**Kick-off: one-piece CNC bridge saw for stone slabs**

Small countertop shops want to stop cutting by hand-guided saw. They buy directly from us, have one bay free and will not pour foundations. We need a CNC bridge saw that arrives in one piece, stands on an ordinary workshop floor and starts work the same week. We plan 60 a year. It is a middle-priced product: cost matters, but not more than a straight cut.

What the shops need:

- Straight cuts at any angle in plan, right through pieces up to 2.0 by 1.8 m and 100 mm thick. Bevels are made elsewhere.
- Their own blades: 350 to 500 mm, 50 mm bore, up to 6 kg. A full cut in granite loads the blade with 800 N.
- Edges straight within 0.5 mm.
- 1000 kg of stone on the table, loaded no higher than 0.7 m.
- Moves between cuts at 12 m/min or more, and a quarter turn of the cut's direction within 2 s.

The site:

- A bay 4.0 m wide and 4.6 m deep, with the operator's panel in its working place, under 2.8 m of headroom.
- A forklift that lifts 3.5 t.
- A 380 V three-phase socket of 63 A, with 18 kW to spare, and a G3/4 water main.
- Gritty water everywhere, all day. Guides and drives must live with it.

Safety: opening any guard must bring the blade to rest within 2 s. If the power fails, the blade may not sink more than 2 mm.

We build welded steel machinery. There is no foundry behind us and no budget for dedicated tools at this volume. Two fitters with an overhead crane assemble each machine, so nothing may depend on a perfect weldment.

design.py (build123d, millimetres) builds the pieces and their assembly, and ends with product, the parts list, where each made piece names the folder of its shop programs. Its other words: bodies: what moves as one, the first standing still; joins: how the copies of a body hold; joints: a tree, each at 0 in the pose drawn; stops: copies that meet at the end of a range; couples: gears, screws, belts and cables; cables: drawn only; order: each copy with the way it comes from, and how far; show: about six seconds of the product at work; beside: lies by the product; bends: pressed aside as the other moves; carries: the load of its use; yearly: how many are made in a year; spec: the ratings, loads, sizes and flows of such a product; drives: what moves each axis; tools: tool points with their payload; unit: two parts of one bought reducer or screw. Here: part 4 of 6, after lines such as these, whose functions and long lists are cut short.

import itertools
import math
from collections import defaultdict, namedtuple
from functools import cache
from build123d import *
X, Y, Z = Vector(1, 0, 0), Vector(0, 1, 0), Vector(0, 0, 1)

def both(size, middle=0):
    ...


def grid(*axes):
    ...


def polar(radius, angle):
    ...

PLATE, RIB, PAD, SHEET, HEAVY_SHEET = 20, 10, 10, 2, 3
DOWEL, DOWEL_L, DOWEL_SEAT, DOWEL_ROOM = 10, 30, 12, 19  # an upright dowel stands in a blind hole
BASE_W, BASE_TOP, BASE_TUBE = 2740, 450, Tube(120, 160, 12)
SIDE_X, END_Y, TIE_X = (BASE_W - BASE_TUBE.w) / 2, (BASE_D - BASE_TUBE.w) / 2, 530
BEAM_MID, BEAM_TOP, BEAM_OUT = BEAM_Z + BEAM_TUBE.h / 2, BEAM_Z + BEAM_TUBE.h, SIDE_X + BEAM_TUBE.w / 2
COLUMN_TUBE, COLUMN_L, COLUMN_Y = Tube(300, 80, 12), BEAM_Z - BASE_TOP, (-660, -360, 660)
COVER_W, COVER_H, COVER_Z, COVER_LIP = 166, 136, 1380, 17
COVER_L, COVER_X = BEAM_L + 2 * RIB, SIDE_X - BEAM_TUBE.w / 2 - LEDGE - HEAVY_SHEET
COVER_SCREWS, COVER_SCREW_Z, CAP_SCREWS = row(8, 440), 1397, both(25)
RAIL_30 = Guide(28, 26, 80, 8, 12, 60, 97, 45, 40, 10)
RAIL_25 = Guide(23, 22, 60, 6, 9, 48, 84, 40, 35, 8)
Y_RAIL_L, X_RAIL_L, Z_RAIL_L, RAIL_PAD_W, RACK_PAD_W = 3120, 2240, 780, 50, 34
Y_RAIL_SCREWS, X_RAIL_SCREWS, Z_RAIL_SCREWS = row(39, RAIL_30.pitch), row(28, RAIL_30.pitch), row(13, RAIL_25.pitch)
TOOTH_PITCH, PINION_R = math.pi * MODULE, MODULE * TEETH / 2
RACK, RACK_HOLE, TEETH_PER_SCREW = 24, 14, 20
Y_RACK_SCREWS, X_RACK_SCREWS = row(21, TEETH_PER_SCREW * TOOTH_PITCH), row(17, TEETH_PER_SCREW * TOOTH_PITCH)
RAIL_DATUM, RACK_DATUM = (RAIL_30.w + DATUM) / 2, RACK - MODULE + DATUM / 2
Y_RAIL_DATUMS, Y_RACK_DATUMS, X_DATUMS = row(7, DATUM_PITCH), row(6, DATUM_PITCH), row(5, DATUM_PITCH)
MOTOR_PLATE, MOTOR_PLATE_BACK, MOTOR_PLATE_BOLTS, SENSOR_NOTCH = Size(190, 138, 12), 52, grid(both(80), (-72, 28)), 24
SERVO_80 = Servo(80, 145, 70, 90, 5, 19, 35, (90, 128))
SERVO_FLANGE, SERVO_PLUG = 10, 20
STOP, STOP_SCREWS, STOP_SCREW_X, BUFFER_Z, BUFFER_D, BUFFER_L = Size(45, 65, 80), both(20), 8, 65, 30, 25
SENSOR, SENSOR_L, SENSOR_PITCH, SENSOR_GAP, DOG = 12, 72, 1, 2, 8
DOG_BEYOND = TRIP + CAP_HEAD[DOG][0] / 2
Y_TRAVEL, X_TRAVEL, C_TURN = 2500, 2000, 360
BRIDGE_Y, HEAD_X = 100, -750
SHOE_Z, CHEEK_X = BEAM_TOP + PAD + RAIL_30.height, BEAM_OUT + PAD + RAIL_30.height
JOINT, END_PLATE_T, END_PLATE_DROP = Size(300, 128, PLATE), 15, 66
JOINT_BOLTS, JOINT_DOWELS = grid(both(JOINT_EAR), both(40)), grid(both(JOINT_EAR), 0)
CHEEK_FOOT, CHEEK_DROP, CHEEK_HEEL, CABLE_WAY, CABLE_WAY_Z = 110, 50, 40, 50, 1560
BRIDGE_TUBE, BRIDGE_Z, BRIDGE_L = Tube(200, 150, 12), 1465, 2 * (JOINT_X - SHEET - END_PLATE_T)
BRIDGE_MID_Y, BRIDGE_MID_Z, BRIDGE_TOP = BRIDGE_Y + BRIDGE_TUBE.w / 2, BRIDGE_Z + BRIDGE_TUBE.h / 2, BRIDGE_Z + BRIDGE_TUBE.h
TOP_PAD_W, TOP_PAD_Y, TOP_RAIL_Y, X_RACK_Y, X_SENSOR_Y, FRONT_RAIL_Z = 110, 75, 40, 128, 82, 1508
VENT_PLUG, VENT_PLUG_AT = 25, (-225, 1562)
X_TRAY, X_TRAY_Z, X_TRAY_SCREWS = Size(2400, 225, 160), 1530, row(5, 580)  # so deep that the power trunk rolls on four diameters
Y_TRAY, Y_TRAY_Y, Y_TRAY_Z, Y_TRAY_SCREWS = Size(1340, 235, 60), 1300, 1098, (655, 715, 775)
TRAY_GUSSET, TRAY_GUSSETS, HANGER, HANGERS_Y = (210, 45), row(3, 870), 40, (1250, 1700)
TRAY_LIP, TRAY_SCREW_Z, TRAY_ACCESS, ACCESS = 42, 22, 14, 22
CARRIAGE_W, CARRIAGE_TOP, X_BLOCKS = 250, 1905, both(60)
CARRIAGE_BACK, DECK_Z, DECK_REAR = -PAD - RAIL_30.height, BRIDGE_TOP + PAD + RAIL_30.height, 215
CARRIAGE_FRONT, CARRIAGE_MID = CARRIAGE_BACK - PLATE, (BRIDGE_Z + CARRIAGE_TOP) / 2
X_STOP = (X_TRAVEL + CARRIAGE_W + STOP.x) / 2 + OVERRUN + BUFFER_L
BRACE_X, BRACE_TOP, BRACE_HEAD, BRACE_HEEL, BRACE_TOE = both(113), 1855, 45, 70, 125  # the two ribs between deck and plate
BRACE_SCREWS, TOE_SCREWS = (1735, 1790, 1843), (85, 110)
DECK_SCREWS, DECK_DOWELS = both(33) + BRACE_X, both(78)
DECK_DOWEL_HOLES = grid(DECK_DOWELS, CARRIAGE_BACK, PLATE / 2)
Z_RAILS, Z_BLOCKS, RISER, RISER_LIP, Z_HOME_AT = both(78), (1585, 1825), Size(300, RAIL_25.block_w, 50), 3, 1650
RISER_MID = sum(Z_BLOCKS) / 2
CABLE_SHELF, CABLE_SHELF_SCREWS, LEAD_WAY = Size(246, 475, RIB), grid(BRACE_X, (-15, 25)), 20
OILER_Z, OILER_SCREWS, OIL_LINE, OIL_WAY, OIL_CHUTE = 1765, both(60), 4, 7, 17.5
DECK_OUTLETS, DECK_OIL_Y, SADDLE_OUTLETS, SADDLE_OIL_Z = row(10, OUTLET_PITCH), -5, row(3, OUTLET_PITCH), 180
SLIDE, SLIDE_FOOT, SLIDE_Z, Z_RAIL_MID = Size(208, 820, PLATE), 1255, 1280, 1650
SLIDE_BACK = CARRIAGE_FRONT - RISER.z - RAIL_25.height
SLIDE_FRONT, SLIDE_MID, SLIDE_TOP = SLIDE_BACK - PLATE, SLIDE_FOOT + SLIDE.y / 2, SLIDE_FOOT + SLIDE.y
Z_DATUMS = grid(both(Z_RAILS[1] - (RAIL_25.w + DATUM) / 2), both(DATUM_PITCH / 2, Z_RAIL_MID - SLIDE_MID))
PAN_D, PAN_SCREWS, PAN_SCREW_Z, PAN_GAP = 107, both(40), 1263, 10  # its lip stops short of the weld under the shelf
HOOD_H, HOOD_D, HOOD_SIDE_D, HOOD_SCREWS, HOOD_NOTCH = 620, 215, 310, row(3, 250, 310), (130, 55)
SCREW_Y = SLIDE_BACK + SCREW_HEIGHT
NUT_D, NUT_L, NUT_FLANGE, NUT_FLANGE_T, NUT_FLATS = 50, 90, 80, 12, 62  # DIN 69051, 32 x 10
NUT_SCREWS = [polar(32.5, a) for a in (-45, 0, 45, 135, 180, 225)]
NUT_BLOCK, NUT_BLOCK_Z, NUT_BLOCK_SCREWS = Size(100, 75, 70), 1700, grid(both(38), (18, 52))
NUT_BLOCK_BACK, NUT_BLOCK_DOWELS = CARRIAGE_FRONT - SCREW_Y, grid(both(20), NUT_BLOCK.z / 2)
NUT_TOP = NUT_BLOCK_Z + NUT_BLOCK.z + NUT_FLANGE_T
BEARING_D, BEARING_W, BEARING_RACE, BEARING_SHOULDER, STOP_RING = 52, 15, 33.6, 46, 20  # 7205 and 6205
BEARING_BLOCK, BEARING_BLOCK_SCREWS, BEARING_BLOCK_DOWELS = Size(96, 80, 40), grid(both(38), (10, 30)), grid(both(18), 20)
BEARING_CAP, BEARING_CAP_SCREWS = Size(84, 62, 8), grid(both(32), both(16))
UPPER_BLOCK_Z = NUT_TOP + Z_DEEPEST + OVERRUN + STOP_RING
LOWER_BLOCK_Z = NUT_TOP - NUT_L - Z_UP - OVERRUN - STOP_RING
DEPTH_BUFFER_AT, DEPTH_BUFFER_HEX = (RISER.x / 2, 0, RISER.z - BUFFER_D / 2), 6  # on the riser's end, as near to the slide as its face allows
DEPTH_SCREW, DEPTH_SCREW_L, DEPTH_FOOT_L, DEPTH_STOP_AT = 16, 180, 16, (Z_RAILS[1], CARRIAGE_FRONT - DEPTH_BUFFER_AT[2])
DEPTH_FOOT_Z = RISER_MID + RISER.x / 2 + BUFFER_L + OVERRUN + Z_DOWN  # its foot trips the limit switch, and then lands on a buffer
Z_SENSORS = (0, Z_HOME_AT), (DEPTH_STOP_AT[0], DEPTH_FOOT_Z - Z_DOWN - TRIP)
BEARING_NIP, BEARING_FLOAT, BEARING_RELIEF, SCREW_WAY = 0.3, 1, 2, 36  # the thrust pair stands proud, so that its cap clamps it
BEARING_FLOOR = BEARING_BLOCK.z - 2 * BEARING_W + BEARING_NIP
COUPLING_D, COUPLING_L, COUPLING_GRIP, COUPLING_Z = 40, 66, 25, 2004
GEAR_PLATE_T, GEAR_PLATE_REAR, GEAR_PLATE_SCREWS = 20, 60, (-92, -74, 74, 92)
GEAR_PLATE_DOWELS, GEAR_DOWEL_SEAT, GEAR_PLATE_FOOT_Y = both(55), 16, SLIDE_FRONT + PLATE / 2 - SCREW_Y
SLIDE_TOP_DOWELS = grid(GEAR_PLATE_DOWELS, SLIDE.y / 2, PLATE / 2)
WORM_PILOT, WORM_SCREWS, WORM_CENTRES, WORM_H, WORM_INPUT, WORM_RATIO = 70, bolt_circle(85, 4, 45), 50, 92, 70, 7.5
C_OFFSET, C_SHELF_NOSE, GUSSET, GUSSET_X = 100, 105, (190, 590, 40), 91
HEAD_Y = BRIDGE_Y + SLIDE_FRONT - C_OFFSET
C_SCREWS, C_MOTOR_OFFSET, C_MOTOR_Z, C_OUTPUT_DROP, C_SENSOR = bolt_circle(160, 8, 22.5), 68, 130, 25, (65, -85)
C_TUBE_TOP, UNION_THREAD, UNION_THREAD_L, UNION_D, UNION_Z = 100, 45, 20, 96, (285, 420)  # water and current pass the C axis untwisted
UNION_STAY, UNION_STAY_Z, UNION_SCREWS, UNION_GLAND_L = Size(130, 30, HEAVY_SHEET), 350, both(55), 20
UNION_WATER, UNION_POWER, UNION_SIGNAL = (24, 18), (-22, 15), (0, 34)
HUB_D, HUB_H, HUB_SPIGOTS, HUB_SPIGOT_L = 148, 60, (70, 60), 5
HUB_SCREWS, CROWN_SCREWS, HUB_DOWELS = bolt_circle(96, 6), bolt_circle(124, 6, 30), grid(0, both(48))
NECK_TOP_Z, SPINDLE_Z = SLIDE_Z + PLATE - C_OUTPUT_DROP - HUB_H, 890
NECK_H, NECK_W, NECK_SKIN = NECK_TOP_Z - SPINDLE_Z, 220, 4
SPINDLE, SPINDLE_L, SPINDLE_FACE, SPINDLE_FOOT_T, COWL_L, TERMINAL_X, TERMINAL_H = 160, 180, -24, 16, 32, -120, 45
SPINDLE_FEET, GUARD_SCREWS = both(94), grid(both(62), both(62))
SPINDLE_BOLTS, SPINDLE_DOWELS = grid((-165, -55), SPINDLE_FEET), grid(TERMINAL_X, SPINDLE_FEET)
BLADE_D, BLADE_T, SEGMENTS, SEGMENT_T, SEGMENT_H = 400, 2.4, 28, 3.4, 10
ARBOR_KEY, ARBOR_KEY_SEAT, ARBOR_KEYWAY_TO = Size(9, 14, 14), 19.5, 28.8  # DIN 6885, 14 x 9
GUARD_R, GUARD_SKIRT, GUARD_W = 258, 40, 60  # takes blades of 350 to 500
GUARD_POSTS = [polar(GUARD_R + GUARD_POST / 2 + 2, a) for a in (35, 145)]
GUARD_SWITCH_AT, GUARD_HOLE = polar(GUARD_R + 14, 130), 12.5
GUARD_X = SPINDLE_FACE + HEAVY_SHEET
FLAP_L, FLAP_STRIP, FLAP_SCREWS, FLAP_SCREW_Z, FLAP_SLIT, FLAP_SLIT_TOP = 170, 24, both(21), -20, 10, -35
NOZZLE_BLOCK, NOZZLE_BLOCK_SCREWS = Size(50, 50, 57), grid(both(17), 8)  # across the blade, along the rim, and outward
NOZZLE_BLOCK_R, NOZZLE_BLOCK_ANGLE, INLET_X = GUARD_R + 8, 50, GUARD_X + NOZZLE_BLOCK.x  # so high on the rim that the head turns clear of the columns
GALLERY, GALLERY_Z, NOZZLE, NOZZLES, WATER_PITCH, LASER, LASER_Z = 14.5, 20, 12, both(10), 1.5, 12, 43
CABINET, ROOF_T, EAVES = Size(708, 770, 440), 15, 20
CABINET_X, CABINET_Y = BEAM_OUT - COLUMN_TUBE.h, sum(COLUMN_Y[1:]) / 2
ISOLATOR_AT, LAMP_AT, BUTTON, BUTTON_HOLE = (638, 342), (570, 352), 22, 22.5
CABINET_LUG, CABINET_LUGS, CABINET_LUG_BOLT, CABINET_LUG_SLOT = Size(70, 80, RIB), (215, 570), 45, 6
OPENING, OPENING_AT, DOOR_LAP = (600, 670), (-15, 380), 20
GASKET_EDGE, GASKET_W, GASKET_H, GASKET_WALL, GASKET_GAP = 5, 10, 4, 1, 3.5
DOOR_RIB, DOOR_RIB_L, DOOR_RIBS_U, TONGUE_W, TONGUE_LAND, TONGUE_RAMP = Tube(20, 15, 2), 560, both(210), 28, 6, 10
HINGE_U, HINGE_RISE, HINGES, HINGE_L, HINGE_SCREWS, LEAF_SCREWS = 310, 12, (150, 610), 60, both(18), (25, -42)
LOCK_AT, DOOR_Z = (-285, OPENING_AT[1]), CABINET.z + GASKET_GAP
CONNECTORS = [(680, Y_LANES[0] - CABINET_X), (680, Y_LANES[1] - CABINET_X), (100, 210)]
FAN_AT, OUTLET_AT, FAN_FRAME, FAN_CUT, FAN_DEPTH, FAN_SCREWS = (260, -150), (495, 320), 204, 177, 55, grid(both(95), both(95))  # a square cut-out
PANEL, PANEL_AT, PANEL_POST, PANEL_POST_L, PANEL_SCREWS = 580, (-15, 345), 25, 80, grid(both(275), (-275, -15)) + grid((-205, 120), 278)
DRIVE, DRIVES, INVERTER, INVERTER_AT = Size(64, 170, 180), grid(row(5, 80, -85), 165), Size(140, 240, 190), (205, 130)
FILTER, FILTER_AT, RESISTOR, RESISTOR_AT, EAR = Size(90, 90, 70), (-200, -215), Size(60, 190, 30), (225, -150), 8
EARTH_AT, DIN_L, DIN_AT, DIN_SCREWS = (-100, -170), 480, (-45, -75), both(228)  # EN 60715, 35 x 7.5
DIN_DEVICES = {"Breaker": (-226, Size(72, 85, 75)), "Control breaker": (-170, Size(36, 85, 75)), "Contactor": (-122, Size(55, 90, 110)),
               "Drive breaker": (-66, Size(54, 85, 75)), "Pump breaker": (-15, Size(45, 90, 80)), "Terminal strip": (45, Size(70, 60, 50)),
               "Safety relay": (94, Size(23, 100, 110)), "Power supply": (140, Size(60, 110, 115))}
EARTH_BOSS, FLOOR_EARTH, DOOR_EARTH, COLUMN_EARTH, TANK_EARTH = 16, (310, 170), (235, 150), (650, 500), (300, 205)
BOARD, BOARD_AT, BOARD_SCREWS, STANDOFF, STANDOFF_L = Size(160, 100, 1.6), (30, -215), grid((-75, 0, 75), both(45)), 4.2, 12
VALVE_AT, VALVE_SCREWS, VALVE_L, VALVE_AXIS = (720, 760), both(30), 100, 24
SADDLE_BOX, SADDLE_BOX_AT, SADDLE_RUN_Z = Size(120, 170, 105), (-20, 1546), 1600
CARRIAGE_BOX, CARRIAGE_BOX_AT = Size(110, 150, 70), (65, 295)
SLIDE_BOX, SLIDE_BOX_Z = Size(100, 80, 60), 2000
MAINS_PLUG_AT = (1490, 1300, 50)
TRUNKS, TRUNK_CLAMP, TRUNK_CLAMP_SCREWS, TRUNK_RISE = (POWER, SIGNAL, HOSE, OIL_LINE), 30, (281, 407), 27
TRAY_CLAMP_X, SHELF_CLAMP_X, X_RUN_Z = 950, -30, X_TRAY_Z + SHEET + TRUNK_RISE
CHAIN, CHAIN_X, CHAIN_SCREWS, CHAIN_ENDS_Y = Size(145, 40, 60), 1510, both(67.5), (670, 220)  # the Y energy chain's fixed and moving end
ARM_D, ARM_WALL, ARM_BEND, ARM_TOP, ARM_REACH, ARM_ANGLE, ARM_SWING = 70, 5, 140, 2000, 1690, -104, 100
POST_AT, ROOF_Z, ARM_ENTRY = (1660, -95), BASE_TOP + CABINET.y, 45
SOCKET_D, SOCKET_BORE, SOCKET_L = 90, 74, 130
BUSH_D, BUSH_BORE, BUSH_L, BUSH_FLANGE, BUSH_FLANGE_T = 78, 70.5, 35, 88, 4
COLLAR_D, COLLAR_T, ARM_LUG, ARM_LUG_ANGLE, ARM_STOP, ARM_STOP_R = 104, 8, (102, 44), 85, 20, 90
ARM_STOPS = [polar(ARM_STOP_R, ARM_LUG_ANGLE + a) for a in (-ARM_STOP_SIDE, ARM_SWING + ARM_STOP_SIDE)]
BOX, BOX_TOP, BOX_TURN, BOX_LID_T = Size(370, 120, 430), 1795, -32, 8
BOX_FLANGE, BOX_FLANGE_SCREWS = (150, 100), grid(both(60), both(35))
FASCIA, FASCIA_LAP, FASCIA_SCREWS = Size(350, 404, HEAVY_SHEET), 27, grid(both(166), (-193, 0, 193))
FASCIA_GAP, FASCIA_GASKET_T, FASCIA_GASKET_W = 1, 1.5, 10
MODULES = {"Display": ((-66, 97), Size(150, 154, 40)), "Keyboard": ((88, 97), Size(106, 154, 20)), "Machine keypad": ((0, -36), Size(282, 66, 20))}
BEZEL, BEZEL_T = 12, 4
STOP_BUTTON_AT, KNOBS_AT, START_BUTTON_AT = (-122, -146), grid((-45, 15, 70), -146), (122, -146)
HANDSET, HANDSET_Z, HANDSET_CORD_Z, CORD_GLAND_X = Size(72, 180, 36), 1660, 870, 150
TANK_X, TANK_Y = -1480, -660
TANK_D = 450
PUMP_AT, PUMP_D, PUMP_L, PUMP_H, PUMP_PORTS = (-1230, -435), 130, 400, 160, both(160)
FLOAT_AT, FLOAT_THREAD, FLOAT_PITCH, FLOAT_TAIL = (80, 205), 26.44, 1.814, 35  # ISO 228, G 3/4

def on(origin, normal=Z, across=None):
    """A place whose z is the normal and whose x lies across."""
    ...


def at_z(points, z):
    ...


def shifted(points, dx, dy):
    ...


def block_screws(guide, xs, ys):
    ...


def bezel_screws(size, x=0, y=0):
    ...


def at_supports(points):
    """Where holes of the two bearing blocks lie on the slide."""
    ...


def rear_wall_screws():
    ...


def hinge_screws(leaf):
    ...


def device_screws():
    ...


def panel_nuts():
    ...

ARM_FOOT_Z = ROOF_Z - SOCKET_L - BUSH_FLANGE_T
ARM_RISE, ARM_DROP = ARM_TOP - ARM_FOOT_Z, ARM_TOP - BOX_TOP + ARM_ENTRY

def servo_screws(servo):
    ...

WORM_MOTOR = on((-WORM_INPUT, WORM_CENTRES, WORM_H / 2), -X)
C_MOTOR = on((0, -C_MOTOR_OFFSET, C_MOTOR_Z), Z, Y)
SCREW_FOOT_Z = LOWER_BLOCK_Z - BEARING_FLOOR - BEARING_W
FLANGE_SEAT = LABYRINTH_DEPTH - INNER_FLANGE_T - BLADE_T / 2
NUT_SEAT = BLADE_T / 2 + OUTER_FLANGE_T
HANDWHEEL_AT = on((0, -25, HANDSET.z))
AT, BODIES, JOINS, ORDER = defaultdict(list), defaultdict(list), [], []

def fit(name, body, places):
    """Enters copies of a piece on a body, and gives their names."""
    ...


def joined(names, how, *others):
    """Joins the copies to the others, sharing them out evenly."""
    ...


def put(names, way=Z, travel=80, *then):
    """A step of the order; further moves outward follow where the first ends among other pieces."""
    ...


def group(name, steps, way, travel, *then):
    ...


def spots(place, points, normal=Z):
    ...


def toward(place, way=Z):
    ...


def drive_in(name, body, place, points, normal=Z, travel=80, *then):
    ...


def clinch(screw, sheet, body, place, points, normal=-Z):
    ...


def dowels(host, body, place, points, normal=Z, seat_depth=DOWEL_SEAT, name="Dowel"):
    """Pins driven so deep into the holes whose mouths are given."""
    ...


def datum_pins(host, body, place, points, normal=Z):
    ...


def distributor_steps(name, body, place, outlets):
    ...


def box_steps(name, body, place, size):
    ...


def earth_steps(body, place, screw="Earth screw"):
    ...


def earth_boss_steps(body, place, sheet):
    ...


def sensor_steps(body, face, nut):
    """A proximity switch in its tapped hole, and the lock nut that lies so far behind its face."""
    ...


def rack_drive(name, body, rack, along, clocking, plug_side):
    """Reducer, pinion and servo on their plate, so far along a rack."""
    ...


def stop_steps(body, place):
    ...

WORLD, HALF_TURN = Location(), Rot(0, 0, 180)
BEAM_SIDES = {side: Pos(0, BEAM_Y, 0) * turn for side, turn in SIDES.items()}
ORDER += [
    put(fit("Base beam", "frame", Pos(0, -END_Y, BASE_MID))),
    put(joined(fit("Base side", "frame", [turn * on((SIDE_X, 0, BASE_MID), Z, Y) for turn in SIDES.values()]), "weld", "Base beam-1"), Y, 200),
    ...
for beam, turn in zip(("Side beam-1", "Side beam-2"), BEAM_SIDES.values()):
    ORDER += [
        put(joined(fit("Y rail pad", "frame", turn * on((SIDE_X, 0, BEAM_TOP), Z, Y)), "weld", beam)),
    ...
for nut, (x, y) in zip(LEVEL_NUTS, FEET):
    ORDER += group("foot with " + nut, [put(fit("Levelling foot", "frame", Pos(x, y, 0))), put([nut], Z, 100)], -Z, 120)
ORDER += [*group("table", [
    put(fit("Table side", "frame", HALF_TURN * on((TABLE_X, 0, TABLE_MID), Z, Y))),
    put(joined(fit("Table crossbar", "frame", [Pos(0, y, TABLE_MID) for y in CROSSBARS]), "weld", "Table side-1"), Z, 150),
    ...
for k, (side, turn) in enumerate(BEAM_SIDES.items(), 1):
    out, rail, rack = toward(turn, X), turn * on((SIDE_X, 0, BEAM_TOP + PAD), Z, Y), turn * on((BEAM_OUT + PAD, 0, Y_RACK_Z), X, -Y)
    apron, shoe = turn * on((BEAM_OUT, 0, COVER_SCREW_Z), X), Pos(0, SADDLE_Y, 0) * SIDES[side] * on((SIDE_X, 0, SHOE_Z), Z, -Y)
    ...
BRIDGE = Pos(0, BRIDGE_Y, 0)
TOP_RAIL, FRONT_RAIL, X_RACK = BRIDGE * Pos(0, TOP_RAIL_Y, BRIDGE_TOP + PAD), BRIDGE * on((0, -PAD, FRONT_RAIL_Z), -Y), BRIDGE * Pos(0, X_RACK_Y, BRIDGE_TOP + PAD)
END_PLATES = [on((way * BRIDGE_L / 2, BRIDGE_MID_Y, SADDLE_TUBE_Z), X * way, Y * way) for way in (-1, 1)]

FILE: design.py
def x_rail_steps(rail, pad, datum):
    steps = [datum_pins(pad, "bridge", rail, grid(X_DATUMS, datum)), put(fit("X rail", "bridge", rail), toward(rail)),
             drive_in("Cap screw M8x30", "bridge", rail, grid(X_RAIL_SCREWS, 0, RAIL_30.h - RAIL_30.sink))]
    for way, x in zip((-1, 1), X_BLOCKS):
        to_end = (X_RAIL_L + RAIL_30.block_l + 1) / 2 - way * (HEAD_X + x)
        steps.append(put(fit("Guide block 30", "carriage", rail * Pos(HEAD_X + x, 0, 0)), X * way, to_end, toward(rail) * 100))
    return steps


ORDER += [*group("bridge beam", [
    put(fit("Bridge beam", "bridge", Pos(0, BRIDGE_MID_Y, BRIDGE_MID_Z))),
    *[put(joined(fit("Bridge end plate", "bridge", plate), "weld", "Bridge beam-1"), toward(plate)) for plate in END_PLATES],
    put(joined(fit("Bridge top pad", "bridge", BRIDGE * Pos(0, TOP_PAD_Y, BRIDGE_TOP)), "weld", "Bridge beam-1")),
    put(joined(fit("Bridge front pad", "bridge", BRIDGE * on((0, 0, FRONT_RAIL_Z), -Y)), "weld", "Bridge beam-1"), -Y),
    put(joined(fit("Tray gusset", "bridge", [BRIDGE * on((x - RIB / 2, BRIDGE_TUBE.w, X_TRAY_Z), X) for x in TRAY_GUSSETS]), "weld", "Bridge beam-1"), Y),
    *x_rail_steps(TOP_RAIL, "Bridge top pad-1", RAIL_DATUM),
    *x_rail_steps(FRONT_RAIL, "Bridge front pad-1", -RAIL_DATUM),
], Z, 250)]
for k, plate in enumerate(END_PLATES, 1):
    ORDER += [put(fit("Bridge shim", "bridge", plate * Pos(0, 0, END_PLATE_T)), Z, 150),
              put(joined(fit("Dowel", "bridge", spots(plate, at_z(JOINT_DOWELS, 0))), "press", f"Saddle flange-{k}"), toward(plate, -Z)),
              drive_in("Cap screw M16x35", "bridge", plate, at_z(JOINT_BOLTS, 0), -Z)]
ORDER += [
    put(joined(fit("Vent plug", "bridge", BRIDGE * on((VENT_PLUG_AT[0], 0, VENT_PLUG_AT[1]), -Y)), "press", "Bridge beam-1"), -Y),
    *[put(joined(fit("Grommet", "bridge", on((way * (CHEEK_X + PLATE), BRIDGE_MID_Y, CABLE_WAY_Z), X * way)), "press", f"Saddle cheek-{k}"), X * way) for k, way in enumerate((-1, 1), 1)],
    datum_pins("Bridge top pad-1", "bridge", X_RACK, grid(X_DATUMS, -RACK_DATUM)),
    put(fit("X rack", "bridge", X_RACK)),
    drive_in("Cap screw M6x25", "bridge", X_RACK, grid(X_RACK_SCREWS, -RACK_HOLE, RACK - 7)),
    drive_in("Switch dog", "bridge", BRIDGE, grid(both(X_TRAVEL / 2 + DOG_BEYOND), X_SENSOR_Y, BRIDGE_TOP + PAD)),
]

# The carriage, with the ball screw standing in its nut
CARRIAGE = BRIDGE * Pos(HEAD_X, 0, 0)
DECK, CARRIAGE_FACE = CARRIAGE * Pos(0, 0, DECK_Z), CARRIAGE * on((0, CARRIAGE_BACK, 0), -Y)
SCREW = CARRIAGE * Pos(0, SCREW_Y, 0)
UPPER_BLOCK, LOWER_BLOCK = SCREW * Pos(0, 0, UPPER_BLOCK_Z), SCREW * on((0, 0, LOWER_BLOCK_Z), -Z, -X)
X_SENSOR_Z = BRIDGE_TOP + PAD + DOG + SENSOR_GAP
Z_SENSOR_Y = SLIDE_BACK + BEARING_BLOCK.y + SENSOR_GAP, DEPTH_STOP_AT[1] + BUFFER_D / 2 + SENSOR_GAP  # they face the lower bearing block and the depth screw's foot
OILER = CARRIAGE * on((CARRIAGE_W / 2, CARRIAGE_BACK - PLATE / 2, OILER_Z), X)
RISERS = [CARRIAGE * on((x, CARRIAGE_FRONT, RISER_MID), -Y, Z * math.copysign(1, x)) for x in Z_RAILS]
DECK_DISTRIBUTOR = DECK * Pos(0, DECK_OIL_Y, PLATE)


def support_steps(k, place, bearing, count):
    way, block_name = toward(place), f"Bearing block-{k}"
    steps = [put(joined(fit("Stop ring", "slide", place * Pos(0, 0, -STOP_RING)), "glue", block_name), way, 160), put(fit("Bearing block", "slide", place), way, 160)]
    for at in (place * Pos(0, 0, BEARING_FLOOR + n * BEARING_W) for n in range(count)):
        steps.append(put(fit(f"{bearing} outer ring", "slide", at) + joined(fit(f"{bearing} inner ring", "Z screw", at), "press", "Ball screw-1"), way, 160))
    if count == 1:
        steps.append(put(fit("Bearing spacer", "slide", place * on((0, 0, BEARING_BLOCK.z), -Z)), way, 120))
    cap = place * Pos(0, 0, max(BEARING_BLOCK.z, BEARING_FLOOR + count * BEARING_W))
    return steps + [put(fit("Bearing cap", "slide", cap), way, 120), drive_in("Cap screw M6x20", "slide", cap, at_z(BEARING_CAP_SCREWS, BEARING_CAP.z))]


ORDER += [*group("deck", [
    put(fit("Carriage deck", "carriage", DECK)),
    *sensor_steps("carriage", CARRIAGE * Pos(0, X_SENSOR_Y, X_SENSOR_Z), DECK_Z + PLATE - X_SENSOR_Z),
    *distributor_steps("Deck oil distributor", "carriage", DECK_DISTRIBUTOR, DECK_OUTLETS),
    dowels("Carriage deck-1", "carriage", DECK, DECK_DOWEL_HOLES, -Y),
], Z, 150),
    drive_in("Cap screw M8x20", "carriage", DECK, at_z(block_screws(RAIL_30, X_BLOCKS, TOP_RAIL_Y), PLATE - 9)),
    *rack_drive("X", "carriage", X_RACK, HEAD_X, 0, -90),
    drive_in("Flange bolt", "carriage", DECK, at_z(shifted(MOTOR_PLATE_BOLTS, 0, X_RACK_Y + PINION_R), PLATE), travel=200),
    *group("carriage front", [
        put(fit("Carriage plate", "carriage", CARRIAGE_FACE * Pos(0, CARRIAGE_MID, 0))),
        *[step for (x, z), y in zip(Z_SENSORS, Z_SENSOR_Y) for step in sensor_steps("carriage", CARRIAGE * on((x, y, z), Y), CARRIAGE_BACK - y)],
        dowels("Carriage plate-1", "carriage", CARRIAGE_FACE, grid(Z_RAILS, Z_BLOCKS, PLATE), seat_depth=DOWEL_L - DOWEL_SEAT + 1),
        put(fit("Riser", "carriage", RISERS), -Y),
        drive_in("Depth buffer", "carriage", RISERS[1], [DEPTH_BUFFER_AT], X),
        put(fit("Guide block 25", "carriage", [CARRIAGE * on((x, SLIDE_BACK, z), Y, Z) for x, z in grid(Z_RAILS, Z_BLOCKS)]), -Y),
        drive_in("Cap screw M6x70", "carriage", CARRIAGE_FACE, at_z(block_screws(RAIL_25, Z_RAILS, Z_BLOCKS), 7), -Z, 120),
        *group("ball screw", [
            put(fit("Nut housing", "carriage", SCREW * Pos(0, 0, NUT_BLOCK_Z))),
            dowels("Nut housing-1", "carriage", CARRIAGE, [(x, CARRIAGE_FRONT, NUT_BLOCK_Z + z) for x, z in NUT_BLOCK_DOWELS], Y),
            put(fit("Ball nut", "carriage", SCREW * Pos(0, 0, NUT_TOP - NUT_FLANGE_T)) + fit("Ball screw", "Z screw", SCREW * Pos(0, 0, SCREW_FOOT_Z)), Z, 400),
            drive_in("Cap screw M8x25", "carriage", SCREW, at_z(NUT_SCREWS, NUT_TOP), travel=300),
            *support_steps(1, UPPER_BLOCK, "Thrust bearing", 2),
            put(fit("Screw lock nut", "Z screw", UPPER_BLOCK * Pos(0, 0, BEARING_BLOCK.z + BEARING_NIP)), Z, 100),
            *support_steps(2, LOWER_BLOCK, "Tail bearing", 1),
            put(joined(fit("Coupling", "Z screw", SCREW * Pos(0, 0, COUPLING_Z)), "clamp", "Ball screw-1")),
        ], -Y, 150),
        drive_in("Cap screw M10x25", "carriage", CARRIAGE_FACE, at_z(shifted(NUT_BLOCK_SCREWS, 0, NUT_BLOCK_Z), 11), -Z),
        put(fit("Oil pump", "carriage", OILER), X),
        drive_in("Button screw M6x12", "carriage", OILER, grid(0, OILER_SCREWS, 4)),
    ], -Y, 150),
    drive_in("Cap screw M8x20", "carriage", CARRIAGE_FACE, at_z(block_screws(RAIL_30, X_BLOCKS, FRONT_RAIL_Z), PLATE - 9), travel=140),
    drive_in("Cap screw M10x30", "carriage", CARRIAGE_FACE, grid(DECK_SCREWS, DECK_Z + PLATE / 2, PLATE - 11), travel=140),
    put(fit("Carriage rib", "carriage", [DECK * on((x - PLATE / 2, 0, PLATE), X) for x in BRACE_X]), Z, 250),
    drive_in("Cap screw M8x25", "carriage", CARRIAGE_FACE, grid(BRACE_X, BRACE_SCREWS, PLATE - 9), travel=140),
    drive_in("Cap screw M10x35", "carriage", DECK, grid(BRACE_X, TOE_SCREWS, 2 * PLATE), travel=200),
    *[step for way in (-1, 1) for step in stop_steps("bridge", on((way * X_STOP, BRIDGE_MID_Y, BRIDGE_TOP), Z, X * -way))],
]

# The slide with the drives of Z and C
SLIDE_FACE, HEAD_AXIS = CARRIAGE * on((0, SLIDE_BACK, SLIDE_MID), -Y), Pos(HEAD_X, HEAD_Y, 0)
SHELF, C_REDUCER = HEAD_AXIS * Pos(0, 0, SLIDE_Z), HEAD_AXIS * Pos(0, 0, SLIDE_Z + PLATE)
Z_RAIL_PLACES = [CARRIAGE * on((x, SLIDE_BACK, Z_RAIL_MID), Y, Z) for x in Z_RAILS]
GEAR_PLATE, WORM_BOX = SCREW * Pos(0, 0, SLIDE_TOP), SCREW * Pos(0, 0, SLIDE_TOP + GEAR_PLATE_T)
C_DOG_Z = NECK_TOP_Z - DOWEL_SEAT
C_SENSOR_Z = C_DOG_Z + DOWEL_L + SENSOR_GAP
PAN = CARRIAGE * Pos(0, SLIDE_FRONT, SLIDE_Z)


def small_servo(name, rotor, place):
    return [put(fit(f"{name} case", "slide", place) + fit(f"{name} rotor", rotor, place), toward(place)),
            drive_in("Cap screw M5x20", "slide", place, at_z(servo_screws(SERVO_80), SERVO_FLANGE), travel=180)]

ORDER += [*group("slide", [
    put(fit("Slide plate", "slide", SLIDE_FACE)),
    put(joined(fit("Reducer shelf", "slide", SHELF), "weld", "Slide plate-1"), -Y),
    put(joined(fit("Slide gusset", "slide", [CARRIAGE * on((x + RIB / 2, SLIDE_FRONT, SLIDE_Z + PLATE), -X, -Y) for x in both(GUSSET_X + RIB / 2)]), "weld", "Slide plate-1"), -Y, 220),
    datum_pins("Slide plate-1", "slide", SLIDE_FACE, Z_DATUMS, -Z),
    put(fit("Z rail", "slide", Z_RAIL_PLACES), Y),
    *[drive_in("Cap screw M6x25", "slide", rail, grid(Z_RAIL_SCREWS, 0, RAIL_25.h - RAIL_25.sink)) for rail in Z_RAIL_PLACES],
    dowels("Slide plate-1", "slide", SLIDE_FACE, SLIDE_TOP_DOWELS, Y, GEAR_DOWEL_SEAT),
], Z, 820),
    dowels("Slide plate-1", "slide", SLIDE_FACE, at_z(at_supports(BEARING_BLOCK_DOWELS), PLATE), seat_depth=PLATE + DOWEL_SEAT - 1),
    drive_in("Cap screw M8x35", "slide", SLIDE_FACE, at_z(at_supports(BEARING_BLOCK_SCREWS), PLATE)),
    put(fit("Splash pan", "slide", PAN), -Z),
    drive_in("Button screw M6x12", "slide", PAN, grid(PAN_SCREWS, -SHEET, PAN_SCREW_Z - SLIDE_Z), -Y),
    *group("Z drive", [
        put(fit("Gearbox plate", "slide", GEAR_PLATE)),
        put(fit("Worm gearbox housing", "slide", WORM_BOX) + fit("Worm", "Z rotor", WORM_BOX * WORM_MOTOR) + joined(fit("Worm wheel", "Z screw", WORM_BOX), "clamp", "Coupling-1")),
        drive_in("Cap screw M8x30", "slide", GEAR_PLATE, at_z(WORM_SCREWS, 0), -Z),
        put(fit("Depth screw", "slide", CARRIAGE * Pos(*DEPTH_STOP_AT, DEPTH_FOOT_Z)), -Z, 120),
        put(fit("Depth nut", "slide", CARRIAGE * Pos(*DEPTH_STOP_AT, SLIDE_TOP + GEAR_PLATE_T))),
    ], Z, 100),
    drive_in("Cap screw M10x35", "slide", GEAR_PLATE, grid(GEAR_PLATE_SCREWS, GEAR_PLATE_FOOT_Y, GEAR_PLATE_T), travel=150),
    *small_servo("Z servo", "Z rotor", WORM_BOX * WORM_MOTOR),
    *sensor_steps("slide", HEAD_AXIS * Pos(*C_SENSOR, C_SENSOR_Z), SLIDE_Z + PLATE - C_SENSOR_Z),
    put(fit("Head reducer housing", "slide", C_REDUCER) + fit("Head reducer output", "head", C_REDUCER) + fit("Head reducer input", "C rotor", C_REDUCER * C_MOTOR), Z, 40, Y * -250),
    drive_in("Cap screw M8x25", "slide", SHELF, at_z(C_SCREWS, 9), -Z),
    *small_servo("C servo", "C rotor", C_REDUCER * C_MOTOR),
    put(fit("Rotary union stator", "slide", C_REDUCER) + fit("Rotary union rotor", "head", C_REDUCER), Z, 205, Y * -250),
    drive_in("Button screw M6x12", "slide", C_REDUCER, grid(UNION_SCREWS, C_OFFSET - UNION_STAY.z, UNION_STAY_Z), -Y, 200),
    drive_in("Hose tail", "slide", C_REDUCER, [(*UNION_WATER, UNION_Z[1])]),
]
joined(["Slide gusset-1", "Slide gusset-2"], "weld", "Reducer shelf-1")

# The head
HEAD, HUB = HEAD_AXIS * Pos(0, 0, SPINDLE_Z), HEAD_AXIS * Pos(0, 0, NECK_TOP_Z)
ARBOR_AXIS = HEAD * on((0, 0, 0), X)
FLAP = HEAD * on((GUARD_X + GUARD_W / 2, -GUARD_R, FLAP_SCREW_Z), -Y)
MANIFOLD = HEAD * Rot(NOZZLE_BLOCK_ANGLE - 90, 0, 0) * Pos(0, 0, NOZZLE_BLOCK_R)
GUARD_SWITCH = ARBOR_AXIS * on((*GUARD_SWITCH_AT, GUARD_X + GUARD_W - SENSOR_GAP), -Z)
ORDER += [*group("hub", [
    put(fit("Head hub", "head", HUB)),
    # the spigot centres the hub in the reducer; the pin only clocks it, so its lands stand across the radius
    put(joined(fit("Diamond pin", "head", HUB * Pos(*HUB_DOWELS[1], HUB_H)), "press", "Head hub-1"), Z, 40),
], -Z, 80),
    drive_in("Cap screw M10x60", "head", HUB, at_z(HUB_SCREWS, 15), -Z, 100),
    put(joined(fit("Dowel", "head", HUB * Pos(*HUB_DOWELS[0], -DOWEL_SEAT)), "press", "Head hub-1"), -Z),
    *group("gooseneck", [
        put(fit("Gooseneck cheek", "head", HEAD * on((0, -NECK_W / 2, 0), -Y))),
        put(joined(fit("Gooseneck crown", "head", HUB * Pos(0, 0, -PLATE)), "weld", "Gooseneck cheek-1"), Y),
        put(joined(fit("Gooseneck seat", "head", HEAD * Pos(0, 0, SPINDLE / 2)), "weld", "Gooseneck cheek-1"), Y),
        put(fit("Gooseneck cheek", "head", HEAD * on((0, NECK_W / 2 + RIB, 0), -Y)), Y),
        put(joined(fit("Gooseneck back", "head", HEAD), "weld", "Gooseneck cheek-1"), -X, 120),
        put(joined(fit("Dowel", "head", HEAD_AXIS * Pos(*C_SENSOR, C_DOG_Z)), "press", "Gooseneck crown-1")),
    ], -Z, 100),
    drive_in("Cap screw M10x35", "head", HUB, at_z(CROWN_SCREWS, -PLATE), -Z, 340),
    put(joined(fit("Dowel", "head", spots(HEAD, at_z(SPINDLE_DOWELS, SPINDLE / 2 - DOWEL_SEAT))), "press", "Gooseneck seat-1"), -Z),
    put(fit("Spindle housing", "head", ARBOR_AXIS) + fit("Spindle fan cowl", "head", HEAD * on((SPINDLE_FACE - SPINDLE_L, 0, 0), -X))
        + fit("Spindle arbor", "spindle", ARBOR_AXIS), -Z, 100),
    drive_in("Cap screw M10x35", "head", HEAD, at_z(SPINDLE_BOLTS, SPINDLE / 2 - SPINDLE_FOOT_T), -Z, 200),
    *group("guard", [
        put(fit("Guard back", "head", ARBOR_AXIS * Pos(0, 0, SPINDLE_FACE))),
        put(joined(fit("Guard post", "head", spots(ARBOR_AXIS, at_z(GUARD_POSTS, GUARD_X))), "weld", "Guard back-1"), X),
        put(joined(fit("Guard rim", "head", ARBOR_AXIS * Pos(0, 0, GUARD_X)), "weld", "Guard back-1"), X),
        clinch(5, "Guard rim-1", "head", FLAP, grid(FLAP_SCREWS, 0, -HEAVY_SHEET)),
        put(fit("Splash flap", "head", FLAP), -Y),
        put(fit("Flap strip", "head", FLAP * Pos(0, 0, HEAVY_SHEET)), -Y),
        drive_in("Button screw M5x10", "head", FLAP, grid(FLAP_SCREWS, 0, HEAVY_SHEET + SHEET)),
        *group("nozzle block", [
            put(fit("Nozzle block", "head", MANIFOLD)),
            put(fit("Nozzle", "head", [MANIFOLD * on((x, 0, 0), -Z, X * -math.copysign(1, x)) for x in NOZZLES]), toward(MANIFOLD, -Z)),
            drive_in("Hose tail", "head", MANIFOLD, [(INLET_X, 0, GALLERY_Z)], X),
            drive_in("Line laser", "head", MANIFOLD, [(0, -NOZZLE_BLOCK.y / 2, LASER_Z)], -Y),
            drive_in("Set screw M6x8", "head", MANIFOLD, [(0, 0, NOZZLE_BLOCK.z)]),
        ], toward(MANIFOLD), 80),
        drive_in("Cap screw M5x60", "head", MANIFOLD, [(INLET_X, y, z) for y, z in NOZZLE_BLOCK_SCREWS], X),
        drive_in("Stop nut", "head", MANIFOLD, [(SPINDLE_FACE, y, z) for y, z in NOZZLE_BLOCK_SCREWS], -X, 20),
        put(fit("Guard switch", "head", GUARD_SWITCH), -X),
        drive_in("Switch nut", "head", ARBOR_AXIS, [(*GUARD_SWITCH_AT, GUARD_X)]),
        drive_in("Switch nut", "head", ARBOR_AXIS, [(*GUARD_SWITCH_AT, SPINDLE_FACE)], -Z),
    ], X, 150),
    drive_in("Button screw M8x16", "head", ARBOR_AXIS, at_z(GUARD_SCREWS, GUARD_X)),
    {"put": fit("Arbor key", "spindle", ARBOR_AXIS * Pos(ARBOR_KEY_SEAT, 0, FLANGE_SEAT + 1)), "path": [(0, 20, 0), (120, 0, 0)]},
    put(fit("Inner flange", "spindle", HEAD * on((-BLADE_T / 2, 0, 0), -X)), X),
    put(fit("Blade", "spindle", ARBOR_AXIS), X),
    put(fit("Outer flange", "spindle", ARBOR_AXIS * Pos(0, 0, BLADE_T / 2)), X),
    put(fit("Arbor nut", "spindle", ARBOR_AXIS * Pos(0, 0, NUT_SEAT)), X),
    put(fit("Guard lid", "head", ARBOR_AXIS * Pos(0, 0, GUARD_X + GUARD_W)), X),
    drive_in("Star knob", "head", ARBOR_AXIS, at_z(GUARD_POSTS, GUARD_X + GUARD_W + HEAVY_SHEET)),
]
joined(["Gooseneck crown-1", "Gooseneck seat-1", "Gooseneck back-1"], "weld", "Gooseneck cheek-2")

# The cabinet
CAB, POST = on((CABINET_X, CABINET_Y, BASE_TOP), X), Pos(*POST_AT, ROOF_Z)
CAB_FLOOR = Pos(CABINET_X, CABINET_Y, BASE_TOP)
PANEL_FACE = CAB * Pos(*PANEL_AT, 2 * HEAVY_SHEET + PANEL_POST_L)
CAB_FRONT, CAB_REAR = CAB * on((-CABINET.x / 2, 0, 0), -X, -Y), CAB * on((CABINET.x / 2, 0, 0), X)
ISOLATOR, LAMP = (CAB_FRONT * Pos(-v, w, 0) for v, w in (ISOLATOR_AT, LAMP_AT))
DOOR_HINGES = [CAB * Pos(HINGE_U, v, CABINET.z + HINGE_RISE) for v in HINGES]
CAB_LUGS = [CAB * on((way * CABINET.x / 2, v, COLUMN_TUBE.h), Z, X * way) for way, v in grid((-1, 1), CABINET_LUGS)]
DOOR_MIDDLE = CAB * Pos(*OPENING_AT, DOOR_Z - DOOR_RIB.h / 2)
DOOR_RIBS = [DOOR_MIDDLE * on((u, 0, 0), Z, Y) for u in DOOR_RIBS_U] + [DOOR_MIDDLE * Pos(0, v, 0) for v in both((DOOR_RIB_L + DOOR_RIB.w) / 2)]
LOCK, BEHIND = CAB * Pos(*LOCK_AT, DOOR_Z + HEAVY_SHEET), Pos(0, 0, -HEAVY_SHEET)
ORDER += [*group("cabinet", [
    put(fit("Cabinet shell", "frame", CAB)),
    clinch(4, "Cabinet shell-1", "frame", CAB_REAR, at_z(rear_wall_screws(), -HEAVY_SHEET)),
    put(joined(fit("Panel post", "frame", spots(CAB, at_z(shifted(PANEL_SCREWS, *PANEL_AT), HEAVY_SHEET))), "weld", "Cabinet shell-1"), X, 500),
    put(joined(fit("Cabinet lug", "frame", CAB_LUGS), "weld", "Cabinet shell-1"), X),
    put(joined(fit("Cabinet floor", "frame", CAB_FLOOR), "weld", "Cabinet shell-1"), -Z),
    clinch(4, "Cabinet floor-1", "frame", CAB_FLOOR, at_z(shifted(FAN_SCREWS, *FAN_AT), HEAVY_SHEET), Z),
    *earth_boss_steps("frame", CAB_FLOOR * Pos(*FLOOR_EARTH, HEAVY_SHEET), "Cabinet floor-1"),
    put(joined(fit("Cabinet roof", "frame", Pos(CABINET_X, CABINET_Y, ROOF_Z - ROOF_T)), "weld", "Cabinet shell-1")),
    put(joined(fit("Arm socket", "frame", POST * Pos(0, 0, -SOCKET_L / 2)), "weld", "Cabinet roof-1"), Z, 200),
    put(joined(fit("Arm stop", "frame", spots(POST, at_z(ARM_STOPS, -ROOF_T))), "weld", "Cabinet roof-1")),
    *group("door frame", [
        put(joined(fit("Door frame", "frame", CAB * Pos(0, 0, CABINET.z - HEAVY_SHEET)), "weld", "Cabinet shell-1")),
        clinch(5, "Door frame-1", "frame", CAB, at_z(hinge_screws(0), CABINET.z - HEAVY_SHEET)),
    ], X, 80),
    put(joined(fit("Arm bush", "frame", POST), "press", "Arm socket-1")),
    put(joined(fit("Arm bush", "frame", POST * on((0, 0, -SOCKET_L), -Z)), "press", "Arm socket-1"), -Z),
    drive_in("Friction screw", "frame", POST, [(SOCKET_D / 2, 0, -SOCKET_L / 2)], X),  # tightened through the door once the arm is in
], X, 200),
    put(fit("Hexagon bolt M12x25", "frame", [lug * Pos(CABINET_LUG_BOLT, 0, CABINET_LUG.z) for lug in CAB_LUGS]), X, 400),
    *group("mounting panel", [
        put(fit("Mounting panel", "frame", PANEL_FACE * BEHIND)),
        clinch(5, "Mounting panel-1", "frame", PANEL_FACE, at_z(panel_nuts(), -HEAVY_SHEET)),
        put(joined(fit("Standoff", "frame", spots(PANEL_FACE * BEHIND, at_z(shifted(BOARD_SCREWS, *BOARD_AT), 0))), "press", "Mounting panel-1"), -X),
        put(fit("Interface board", "frame", PANEL_FACE * Pos(*BOARD_AT, STANDOFF_L - HEAVY_SHEET)), X),
        drive_in("Cap screw M3x8", "frame", PANEL_FACE, at_z(shifted(BOARD_SCREWS, *BOARD_AT), STANDOFF_L - HEAVY_SHEET + BOARD.z)),
        *earth_steps("frame", PANEL_FACE * Pos(*EARTH_AT)),
        put(fit("DIN rail", "frame", PANEL_FACE * Pos(*DIN_AT)), X),
        drive_in("Button screw M5x10", "frame", PANEL_FACE * Pos(*DIN_AT), grid(DIN_SCREWS, 0, 1)),
        *[put(joined(fit(name, "frame", PANEL_FACE * Pos(x, DIN_AT[1])), "snap", "DIN rail-1"), X) for name, (x, _) in DIN_DEVICES.items()],
        put(fit("Servo drive", "frame", [PANEL_FACE * Pos(*at) for at in DRIVES]) + fit("Spindle inverter", "frame", PANEL_FACE * Pos(*INVERTER_AT))
            + fit("Mains filter", "frame", PANEL_FACE * Pos(*FILTER_AT)) + fit("Braking resistor", "frame", PANEL_FACE * Pos(*RESISTOR_AT)), X, 150),
        drive_in("Button screw M5x10", "frame", PANEL_FACE, at_z(device_screws(), HEAVY_SHEET), travel=220),
    ], X, 420),
    drive_in("Button screw M8x16", "frame", PANEL_FACE, at_z(PANEL_SCREWS, 0)),
    put(fit("Bulkhead connector", "frame", [CAB_REAR * Pos(*at) for at in CONNECTORS]) + fit("Outlet filter", "frame", CAB_REAR * Pos(*OUTLET_AT)), Y),
    drive_in("Button screw M4x10", "frame", CAB_REAR, at_z(rear_wall_screws(), 4)),
    drive_in("Filter fan", "frame", CAB_FLOOR, [(*FAN_AT, 0)], -Z),
    drive_in("Button screw M4x10", "frame", CAB_FLOOR, at_z(shifted(FAN_SCREWS, *FAN_AT), -4), -Z),
    put(fit("Isolator handle", "frame", ISOLATOR) + fit("Pilot lamp", "frame", LAMP), -Y),
    put(fit("Isolator", "frame", ISOLATOR * BEHIND) + fit("Contact block", "frame", LAMP * BEHIND), Y, 15, Z * -80, Y * 100, X * 200),
    *group("door", [
        put(fit("Cabinet door", "door", CAB * Pos(0, 0, DOOR_Z))),
        clinch(5, "Cabinet door-1", "door", CAB, at_z(hinge_screws(1), DOOR_Z)),
        *earth_boss_steps("door", CAB * on((*DOOR_EARTH, DOOR_Z), -Z), "Cabinet door-1"),
        *[put(joined(fit("Door rib", "door", rib), "weld", "Cabinet door-1"), -X) for rib in DOOR_RIBS],
        put(joined(fit("Door gasket", "door", CAB * Pos(0, 0, DOOR_Z - GASKET_H)), "glue", "Cabinet door-1"), -X),
        put(fit("Lock barrel", "door", LOCK), X),
        put(fit("Lock nut", "door", LOCK * on((0, 0, -HEAVY_SHEET), -Z)), -X),
        put(fit("Lock insert", "door lock", LOCK), X),
        put(fit("Lock tongue", "door lock", LOCK), -X),
        drive_in("Wide washer", "door lock", LOCK, [(0, 0, -18)], -Z),
        drive_in("Button screw M5x10", "door lock", LOCK, [(0, 0, -19)], -Z),
    ], Y, 13, X * 80),
    *[put(fit(f"{kind} leaf", "door", at) + fit(f"{kind} base", "frame", at), X) for kind, at in zip(("Hinge", "Switch hinge"), DOOR_HINGES)],
    drive_in("Button screw M5x10", "door", CAB, at_z(hinge_screws(1), DOOR_Z + 2 * HEAVY_SHEET)),
    drive_in("Button screw M5x10", "frame", CAB, at_z(hinge_screws(0), CABINET.z + HEAVY_SHEET)),
]
joined(["Cabinet roof-1", "Cabinet floor-1"], "weld", "Door frame-1")

# The swing arm and the control box
ARM = Pos(*POST_AT, ARM_FOOT_Z) * Rot(0, 0, ARM_ANGLE)
BOX_LID = Pos(*POST_AT, BOX_TOP) * Pos(*polar(ARM_REACH, ARM_ANGLE)) * Rot(0, 0, BOX_TURN)
BOX_FLOOR, BOX_FRONT = BOX_LID * Pos(0, 0, -BOX.z), BOX_LID * on((0, -BOX.y / 2, -BOX.z / 2), -Y)
BOX_FACE = BOX_FRONT * Pos(0, 0, FASCIA_GAP)
FASCIA_FACE, HANDSET_BACK = BOX_FACE * Pos(0, 0, FASCIA.z), BOX_LID * on((BOX.x / 2, 0, HANDSET_Z - BOX_TOP), X)
CORD_GLAND = BOX_FLOOR * on((CORD_GLAND_X, 0, 0), -Z)
HANDSET_TOP = HANDSET_BACK * on((0, HANDSET.y / 2, HANDSET.z / 2), Y)
MODULE_SCREWS = [p for at, size in MODULES.values() for p in bezel_screws(size, *at)]
BUTTONS = {"Stop button": [STOP_BUTTON_AT], "Selector knob": KNOBS_AT, "Start button": [START_BUTTON_AT]}
ORDER += [*group("swing arm", [
    put(fit("Swing arm", "swing arm", ARM)),
    put(joined(fit("Arm collar", "swing arm", POST * Pos(0, 0, BUSH_FLANGE_T) * Rot(0, 0, ARM_LUG_ANGLE)), "weld", "Swing arm-1"), -Z, 200),
    put(joined(fit("Arm flange", "swing arm", BOX_LID), "weld", "Swing arm-1"), -Z),
    put(joined(fit("Arm grommet", "swing arm", spots(ARM, [(0, 0, 0), (ARM_REACH, 0, ARM_RISE - ARM_DROP)], -Z)), "press", "Swing arm-1"), -Z),
], Z, 200), *group("control box", [
    put(fit("Control box shell", "swing arm", BOX_FLOOR * Pos(0, 0, HEAVY_SHEET))),
    put(joined(fit("Control box top", "swing arm", BOX_LID * Pos(0, 0, -BOX_LID_T)), "weld", "Control box shell-1")),
    put(joined(fit("Control box floor", "swing arm", BOX_FLOOR), "weld", "Control box shell-1"), -Z),
    *group("control box front", [
        put(joined(fit("Control box front", "swing arm", BOX_FRONT * BEHIND), "weld", "Control box shell-1")),
        clinch(5, "Control box front-1", "swing arm", BOX_FRONT, at_z(FASCIA_SCREWS, -HEAVY_SHEET)),
    ], toward(BOX_FACE), 80),
    put(fit("Cord gland", "swing arm", CORD_GLAND), -Z),
    put(fit("Lock nut", "swing arm", BOX_FLOOR * Pos(CORD_GLAND_X, 0, HEAVY_SHEET))),
], -Z, 100),
    drive_in("Button screw M8x16", "swing arm", BOX_LID, at_z(BOX_FLANGE_SCREWS, COLLAR_T), travel=40),
    put(joined(fit("Fascia gasket", "swing arm", BOX_FRONT), "glue", "Control box front-1"), toward(BOX_FACE)),
    drive_in("Fascia washer", "swing arm", BOX_FRONT, at_z(FASCIA_SCREWS, 0)),
    *group("fascia", [
        put(fit("Fascia", "swing arm", BOX_FACE)),
        clinch(4, "Fascia-1", "swing arm", BOX_FACE, at_z(MODULE_SCREWS, 0)),
        *[put(fit(name, "swing arm", FASCIA_FACE * Pos(*at)), toward(BOX_FACE)) for name, (at, _) in MODULES.items()],
        drive_in("Button screw M4x10", "swing arm", FASCIA_FACE, at_z(MODULE_SCREWS, BEZEL_T)),
        *[drive_in(name, "swing arm", FASCIA_FACE, at_z(places, 0)) for name, places in BUTTONS.items()],
        put(fit("Contact block", "swing arm", [BOX_FACE * Pos(*at) for places in BUTTONS.values() for at in places]), toward(BOX_FACE, -Z)),
    ], toward(BOX_FACE), 100),
    drive_in("Button screw M5x10", "swing arm", FASCIA_FACE, at_z(FASCIA_SCREWS, 0)),
    put(joined(fit("Handset", "swing arm", HANDSET_BACK), "magnet", "Control box shell-1") + fit("Handset dial", "swing arm", HANDSET_BACK * HANDWHEEL_AT)
        + fit("Handset stop", "swing arm", HANDSET_TOP), toward(HANDSET_BACK)),
    drive_in("Cord gland", "swing arm", HANDSET_BACK, [(0, -HANDSET.y / 2, HANDSET.z / 2)], -Y),
]
joined(["Control box top-1", "Control box floor-1"], "weld", "Control box front-1")

# Trays, terminal boxes, water and covers
X_TRAY_AT, Y_TRAY_AT = Pos(0, BRIDGE_Y + BRIDGE_TUBE.w, X_TRAY_Z), on((BEAM_OUT, Y_TRAY_Y, Y_TRAY_Z), Z, -Y)
CABLE_SHELF_AT, CHAIN_FOOT = CARRIAGE * Pos(0, 0, BRACE_TOP), Pos(CHAIN_X, CHAIN_ENDS_Y[0], Y_TRAY_Z + SHEET)
TRAY_CLAMP, SHELF_CLAMP = BRIDGE * Pos(TRAY_CLAMP_X, 0, X_TRAY_Z + SHEET), CABLE_SHELF_AT * Pos(SHELF_CLAMP_X, 0, CABLE_SHELF.z)
SADDLE_TERMINALS = on((CHEEK_X + PLATE, BRIDGE_Y + SADDLE_BOX_AT[0], SADDLE_BOX_AT[1]), X)
CARRIAGE_TERMINALS = CABLE_SHELF_AT * Pos(*CARRIAGE_BOX_AT, CABLE_SHELF.z)
SLIDE_TERMINALS = CARRIAGE * on((0, SLIDE_FRONT, SLIDE_BOX_Z), -Y)
VALVE, TANK = on((BEAM_OUT, *VALVE_AT), X), on((TANK_X, TANK_Y + TANK_D, SHEET / 2), -Y)
HOOD = CARRIAGE * Pos(0, SLIDE_FRONT - HOOD_D, SLIDE_Z)
ORDER += [
    put(fit("Bridge tray", "bridge", X_TRAY_AT), Y, 300),
    drive_in("Button screw M6x12", "bridge", X_TRAY_AT, grid(X_TRAY_SCREWS, SHEET, TRAY_SCREW_Z), Y, 200),
    put(fit("Trunk clamp", "bridge", TRAY_CLAMP), Z, 150),
    drive_in("Button screw M5x10", "bridge", TRAY_CLAMP, grid(0, TRUNK_CLAMP_SCREWS, -SHEET), -Z),
    put(fit("Side tray", "frame", Y_TRAY_AT), X),
    drive_in("Button screw M6x12", "frame", WORLD, grid(BEAM_OUT + SHEET, Y_TRAY_SCREWS, Y_TRAY_Z + TRAY_SCREW_Z), X, 250),
    put(fit("Chain bracket", "frame", CHAIN_FOOT)),
    drive_in("Button screw M5x10", "frame", CHAIN_FOOT, grid(CHAIN_SCREWS, 0, -SHEET), -Z),
    *group("cable shelf", [
        put(fit("Cable shelf", "carriage", CABLE_SHELF_AT)),
        put(fit("Trunk clamp", "carriage", SHELF_CLAMP)),
        drive_in("Cap screw M5x20", "carriage", SHELF_CLAMP, grid(0, TRUNK_CLAMP_SCREWS, -CABLE_SHELF.z), -Z),
    ], Y, 500),
    drive_in("Cap screw M8x20", "carriage", CABLE_SHELF_AT, at_z(CABLE_SHELF_SCREWS, CABLE_SHELF.z)),
    put(fit("Mains plug", "frame", on(MAINS_PLUG_AT, Y))),
    *earth_steps("frame", on((BEAM_OUT, *COLUMN_EARTH), X)),
    *group("valve", [
        put(fit("Water valve", "frame", VALVE)),
        *[drive_in("Hose tail", "frame", VALVE, [(0, way * VALVE_L / 2, VALVE_AXIS)], Y * way) for way in (-1, 1)],
    ], X, 80),
    drive_in("Button screw M6x12", "frame", VALVE, grid(VALVE_SCREWS, 0, 4)),
    *group("tank", [
        put(fit("Tank shell", "frame", TANK)),
        put(joined(fit("Tank end", "frame", TANK * Pos(0, 0, TANK_D)), "weld", "Tank shell-1"), -Y),
        put(joined(fit("Tank inlet end", "frame", TANK * Pos(0, 0, -SHEET)), "weld", "Tank shell-1"), Y),
        drive_in("Float valve", "frame", TANK, [(*FLOAT_AT, 0)], Z, 50, Z * 200),
        drive_in("Back nut", "frame", TANK, [(*FLOAT_AT, -SHEET)], -Z),
        *earth_steps("frame", TANK * on((*TANK_EARTH, -SHEET), -Z, -X), "Tank earth screw"),
        drive_in("Stop nut", "frame", TANK, [(*TANK_EARTH, 0)], Z, 20, Z * 100),
        put(joined(fit("Water pump", "frame", Pos(*PUMP_AT, SHEET)), "rests", "Tank shell-1"), Z, 300),
        drive_in("Hose tail", "frame", Pos(*PUMP_AT, SHEET), [(0, PUMP_PORTS[1], PUMP_H)]),
    ], -X, 500),
]
ORDER += [*box_steps("Saddle terminal box", "bridge", SADDLE_TERMINALS, SADDLE_BOX), *box_steps("Carriage terminal box", "carriage", CARRIAGE_TERMINALS, CARRIAGE_BOX),
          *box_steps("Slide terminal box", "slide", SLIDE_TERMINALS, SLIDE_BOX)]
ORDER += [*group("slide cover", [
    put(fit("Slide cover", "slide", HOOD)),
    *[put(joined(fit("Slide cover side", "slide", HOOD * on((x - SHEET / 2, 0, 0), X)), "weld", "Slide cover-1"), X * math.copysign(1, x)) for x in both((SLIDE.x + SHEET) / 2)],
], -Y, 350), *[drive_in("Button screw M6x12", "slide", HOOD, grid(way * (SLIDE.x / 2 + SHEET), HOOD_D + PLATE / 2, HOOD_SCREWS), X * way, 15) for way in (-1, 1)]]
for turn in BEAM_SIDES.values():
    cover = turn * on((COVER_X, 0, COVER_Z), Z, -Y)
    ORDER += [put(fit("Rail cover", "frame", cover), Y, COVER_L + 100), drive_in("Button screw M6x12", "frame", cover, grid(COVER_SCREWS, 0, COVER_SCREW_Z - COVER_Z), -Y)]
    for way in (-1, 1):
        end = turn * on((COVER_X, way * (COVER_L + HEAVY_SHEET) / 2 + HEAVY_SHEET / 2, COVER_Z), -Y)
        ORDER += [put(fit("Rail cover end", "frame", end), toward(turn, Y * way)),
                  drive_in("Button screw M6x12", "frame", turn, [(SIDE_X + x, way * (COVER_L / 2 + HEAVY_SHEET), COVER_SCREW_Z) for x in CAP_SCREWS], Y * way, 20)]


# Cables and hoses
def point(place, x=0, y=0, z=0):
    return (place * Pos(x, y, z)).position
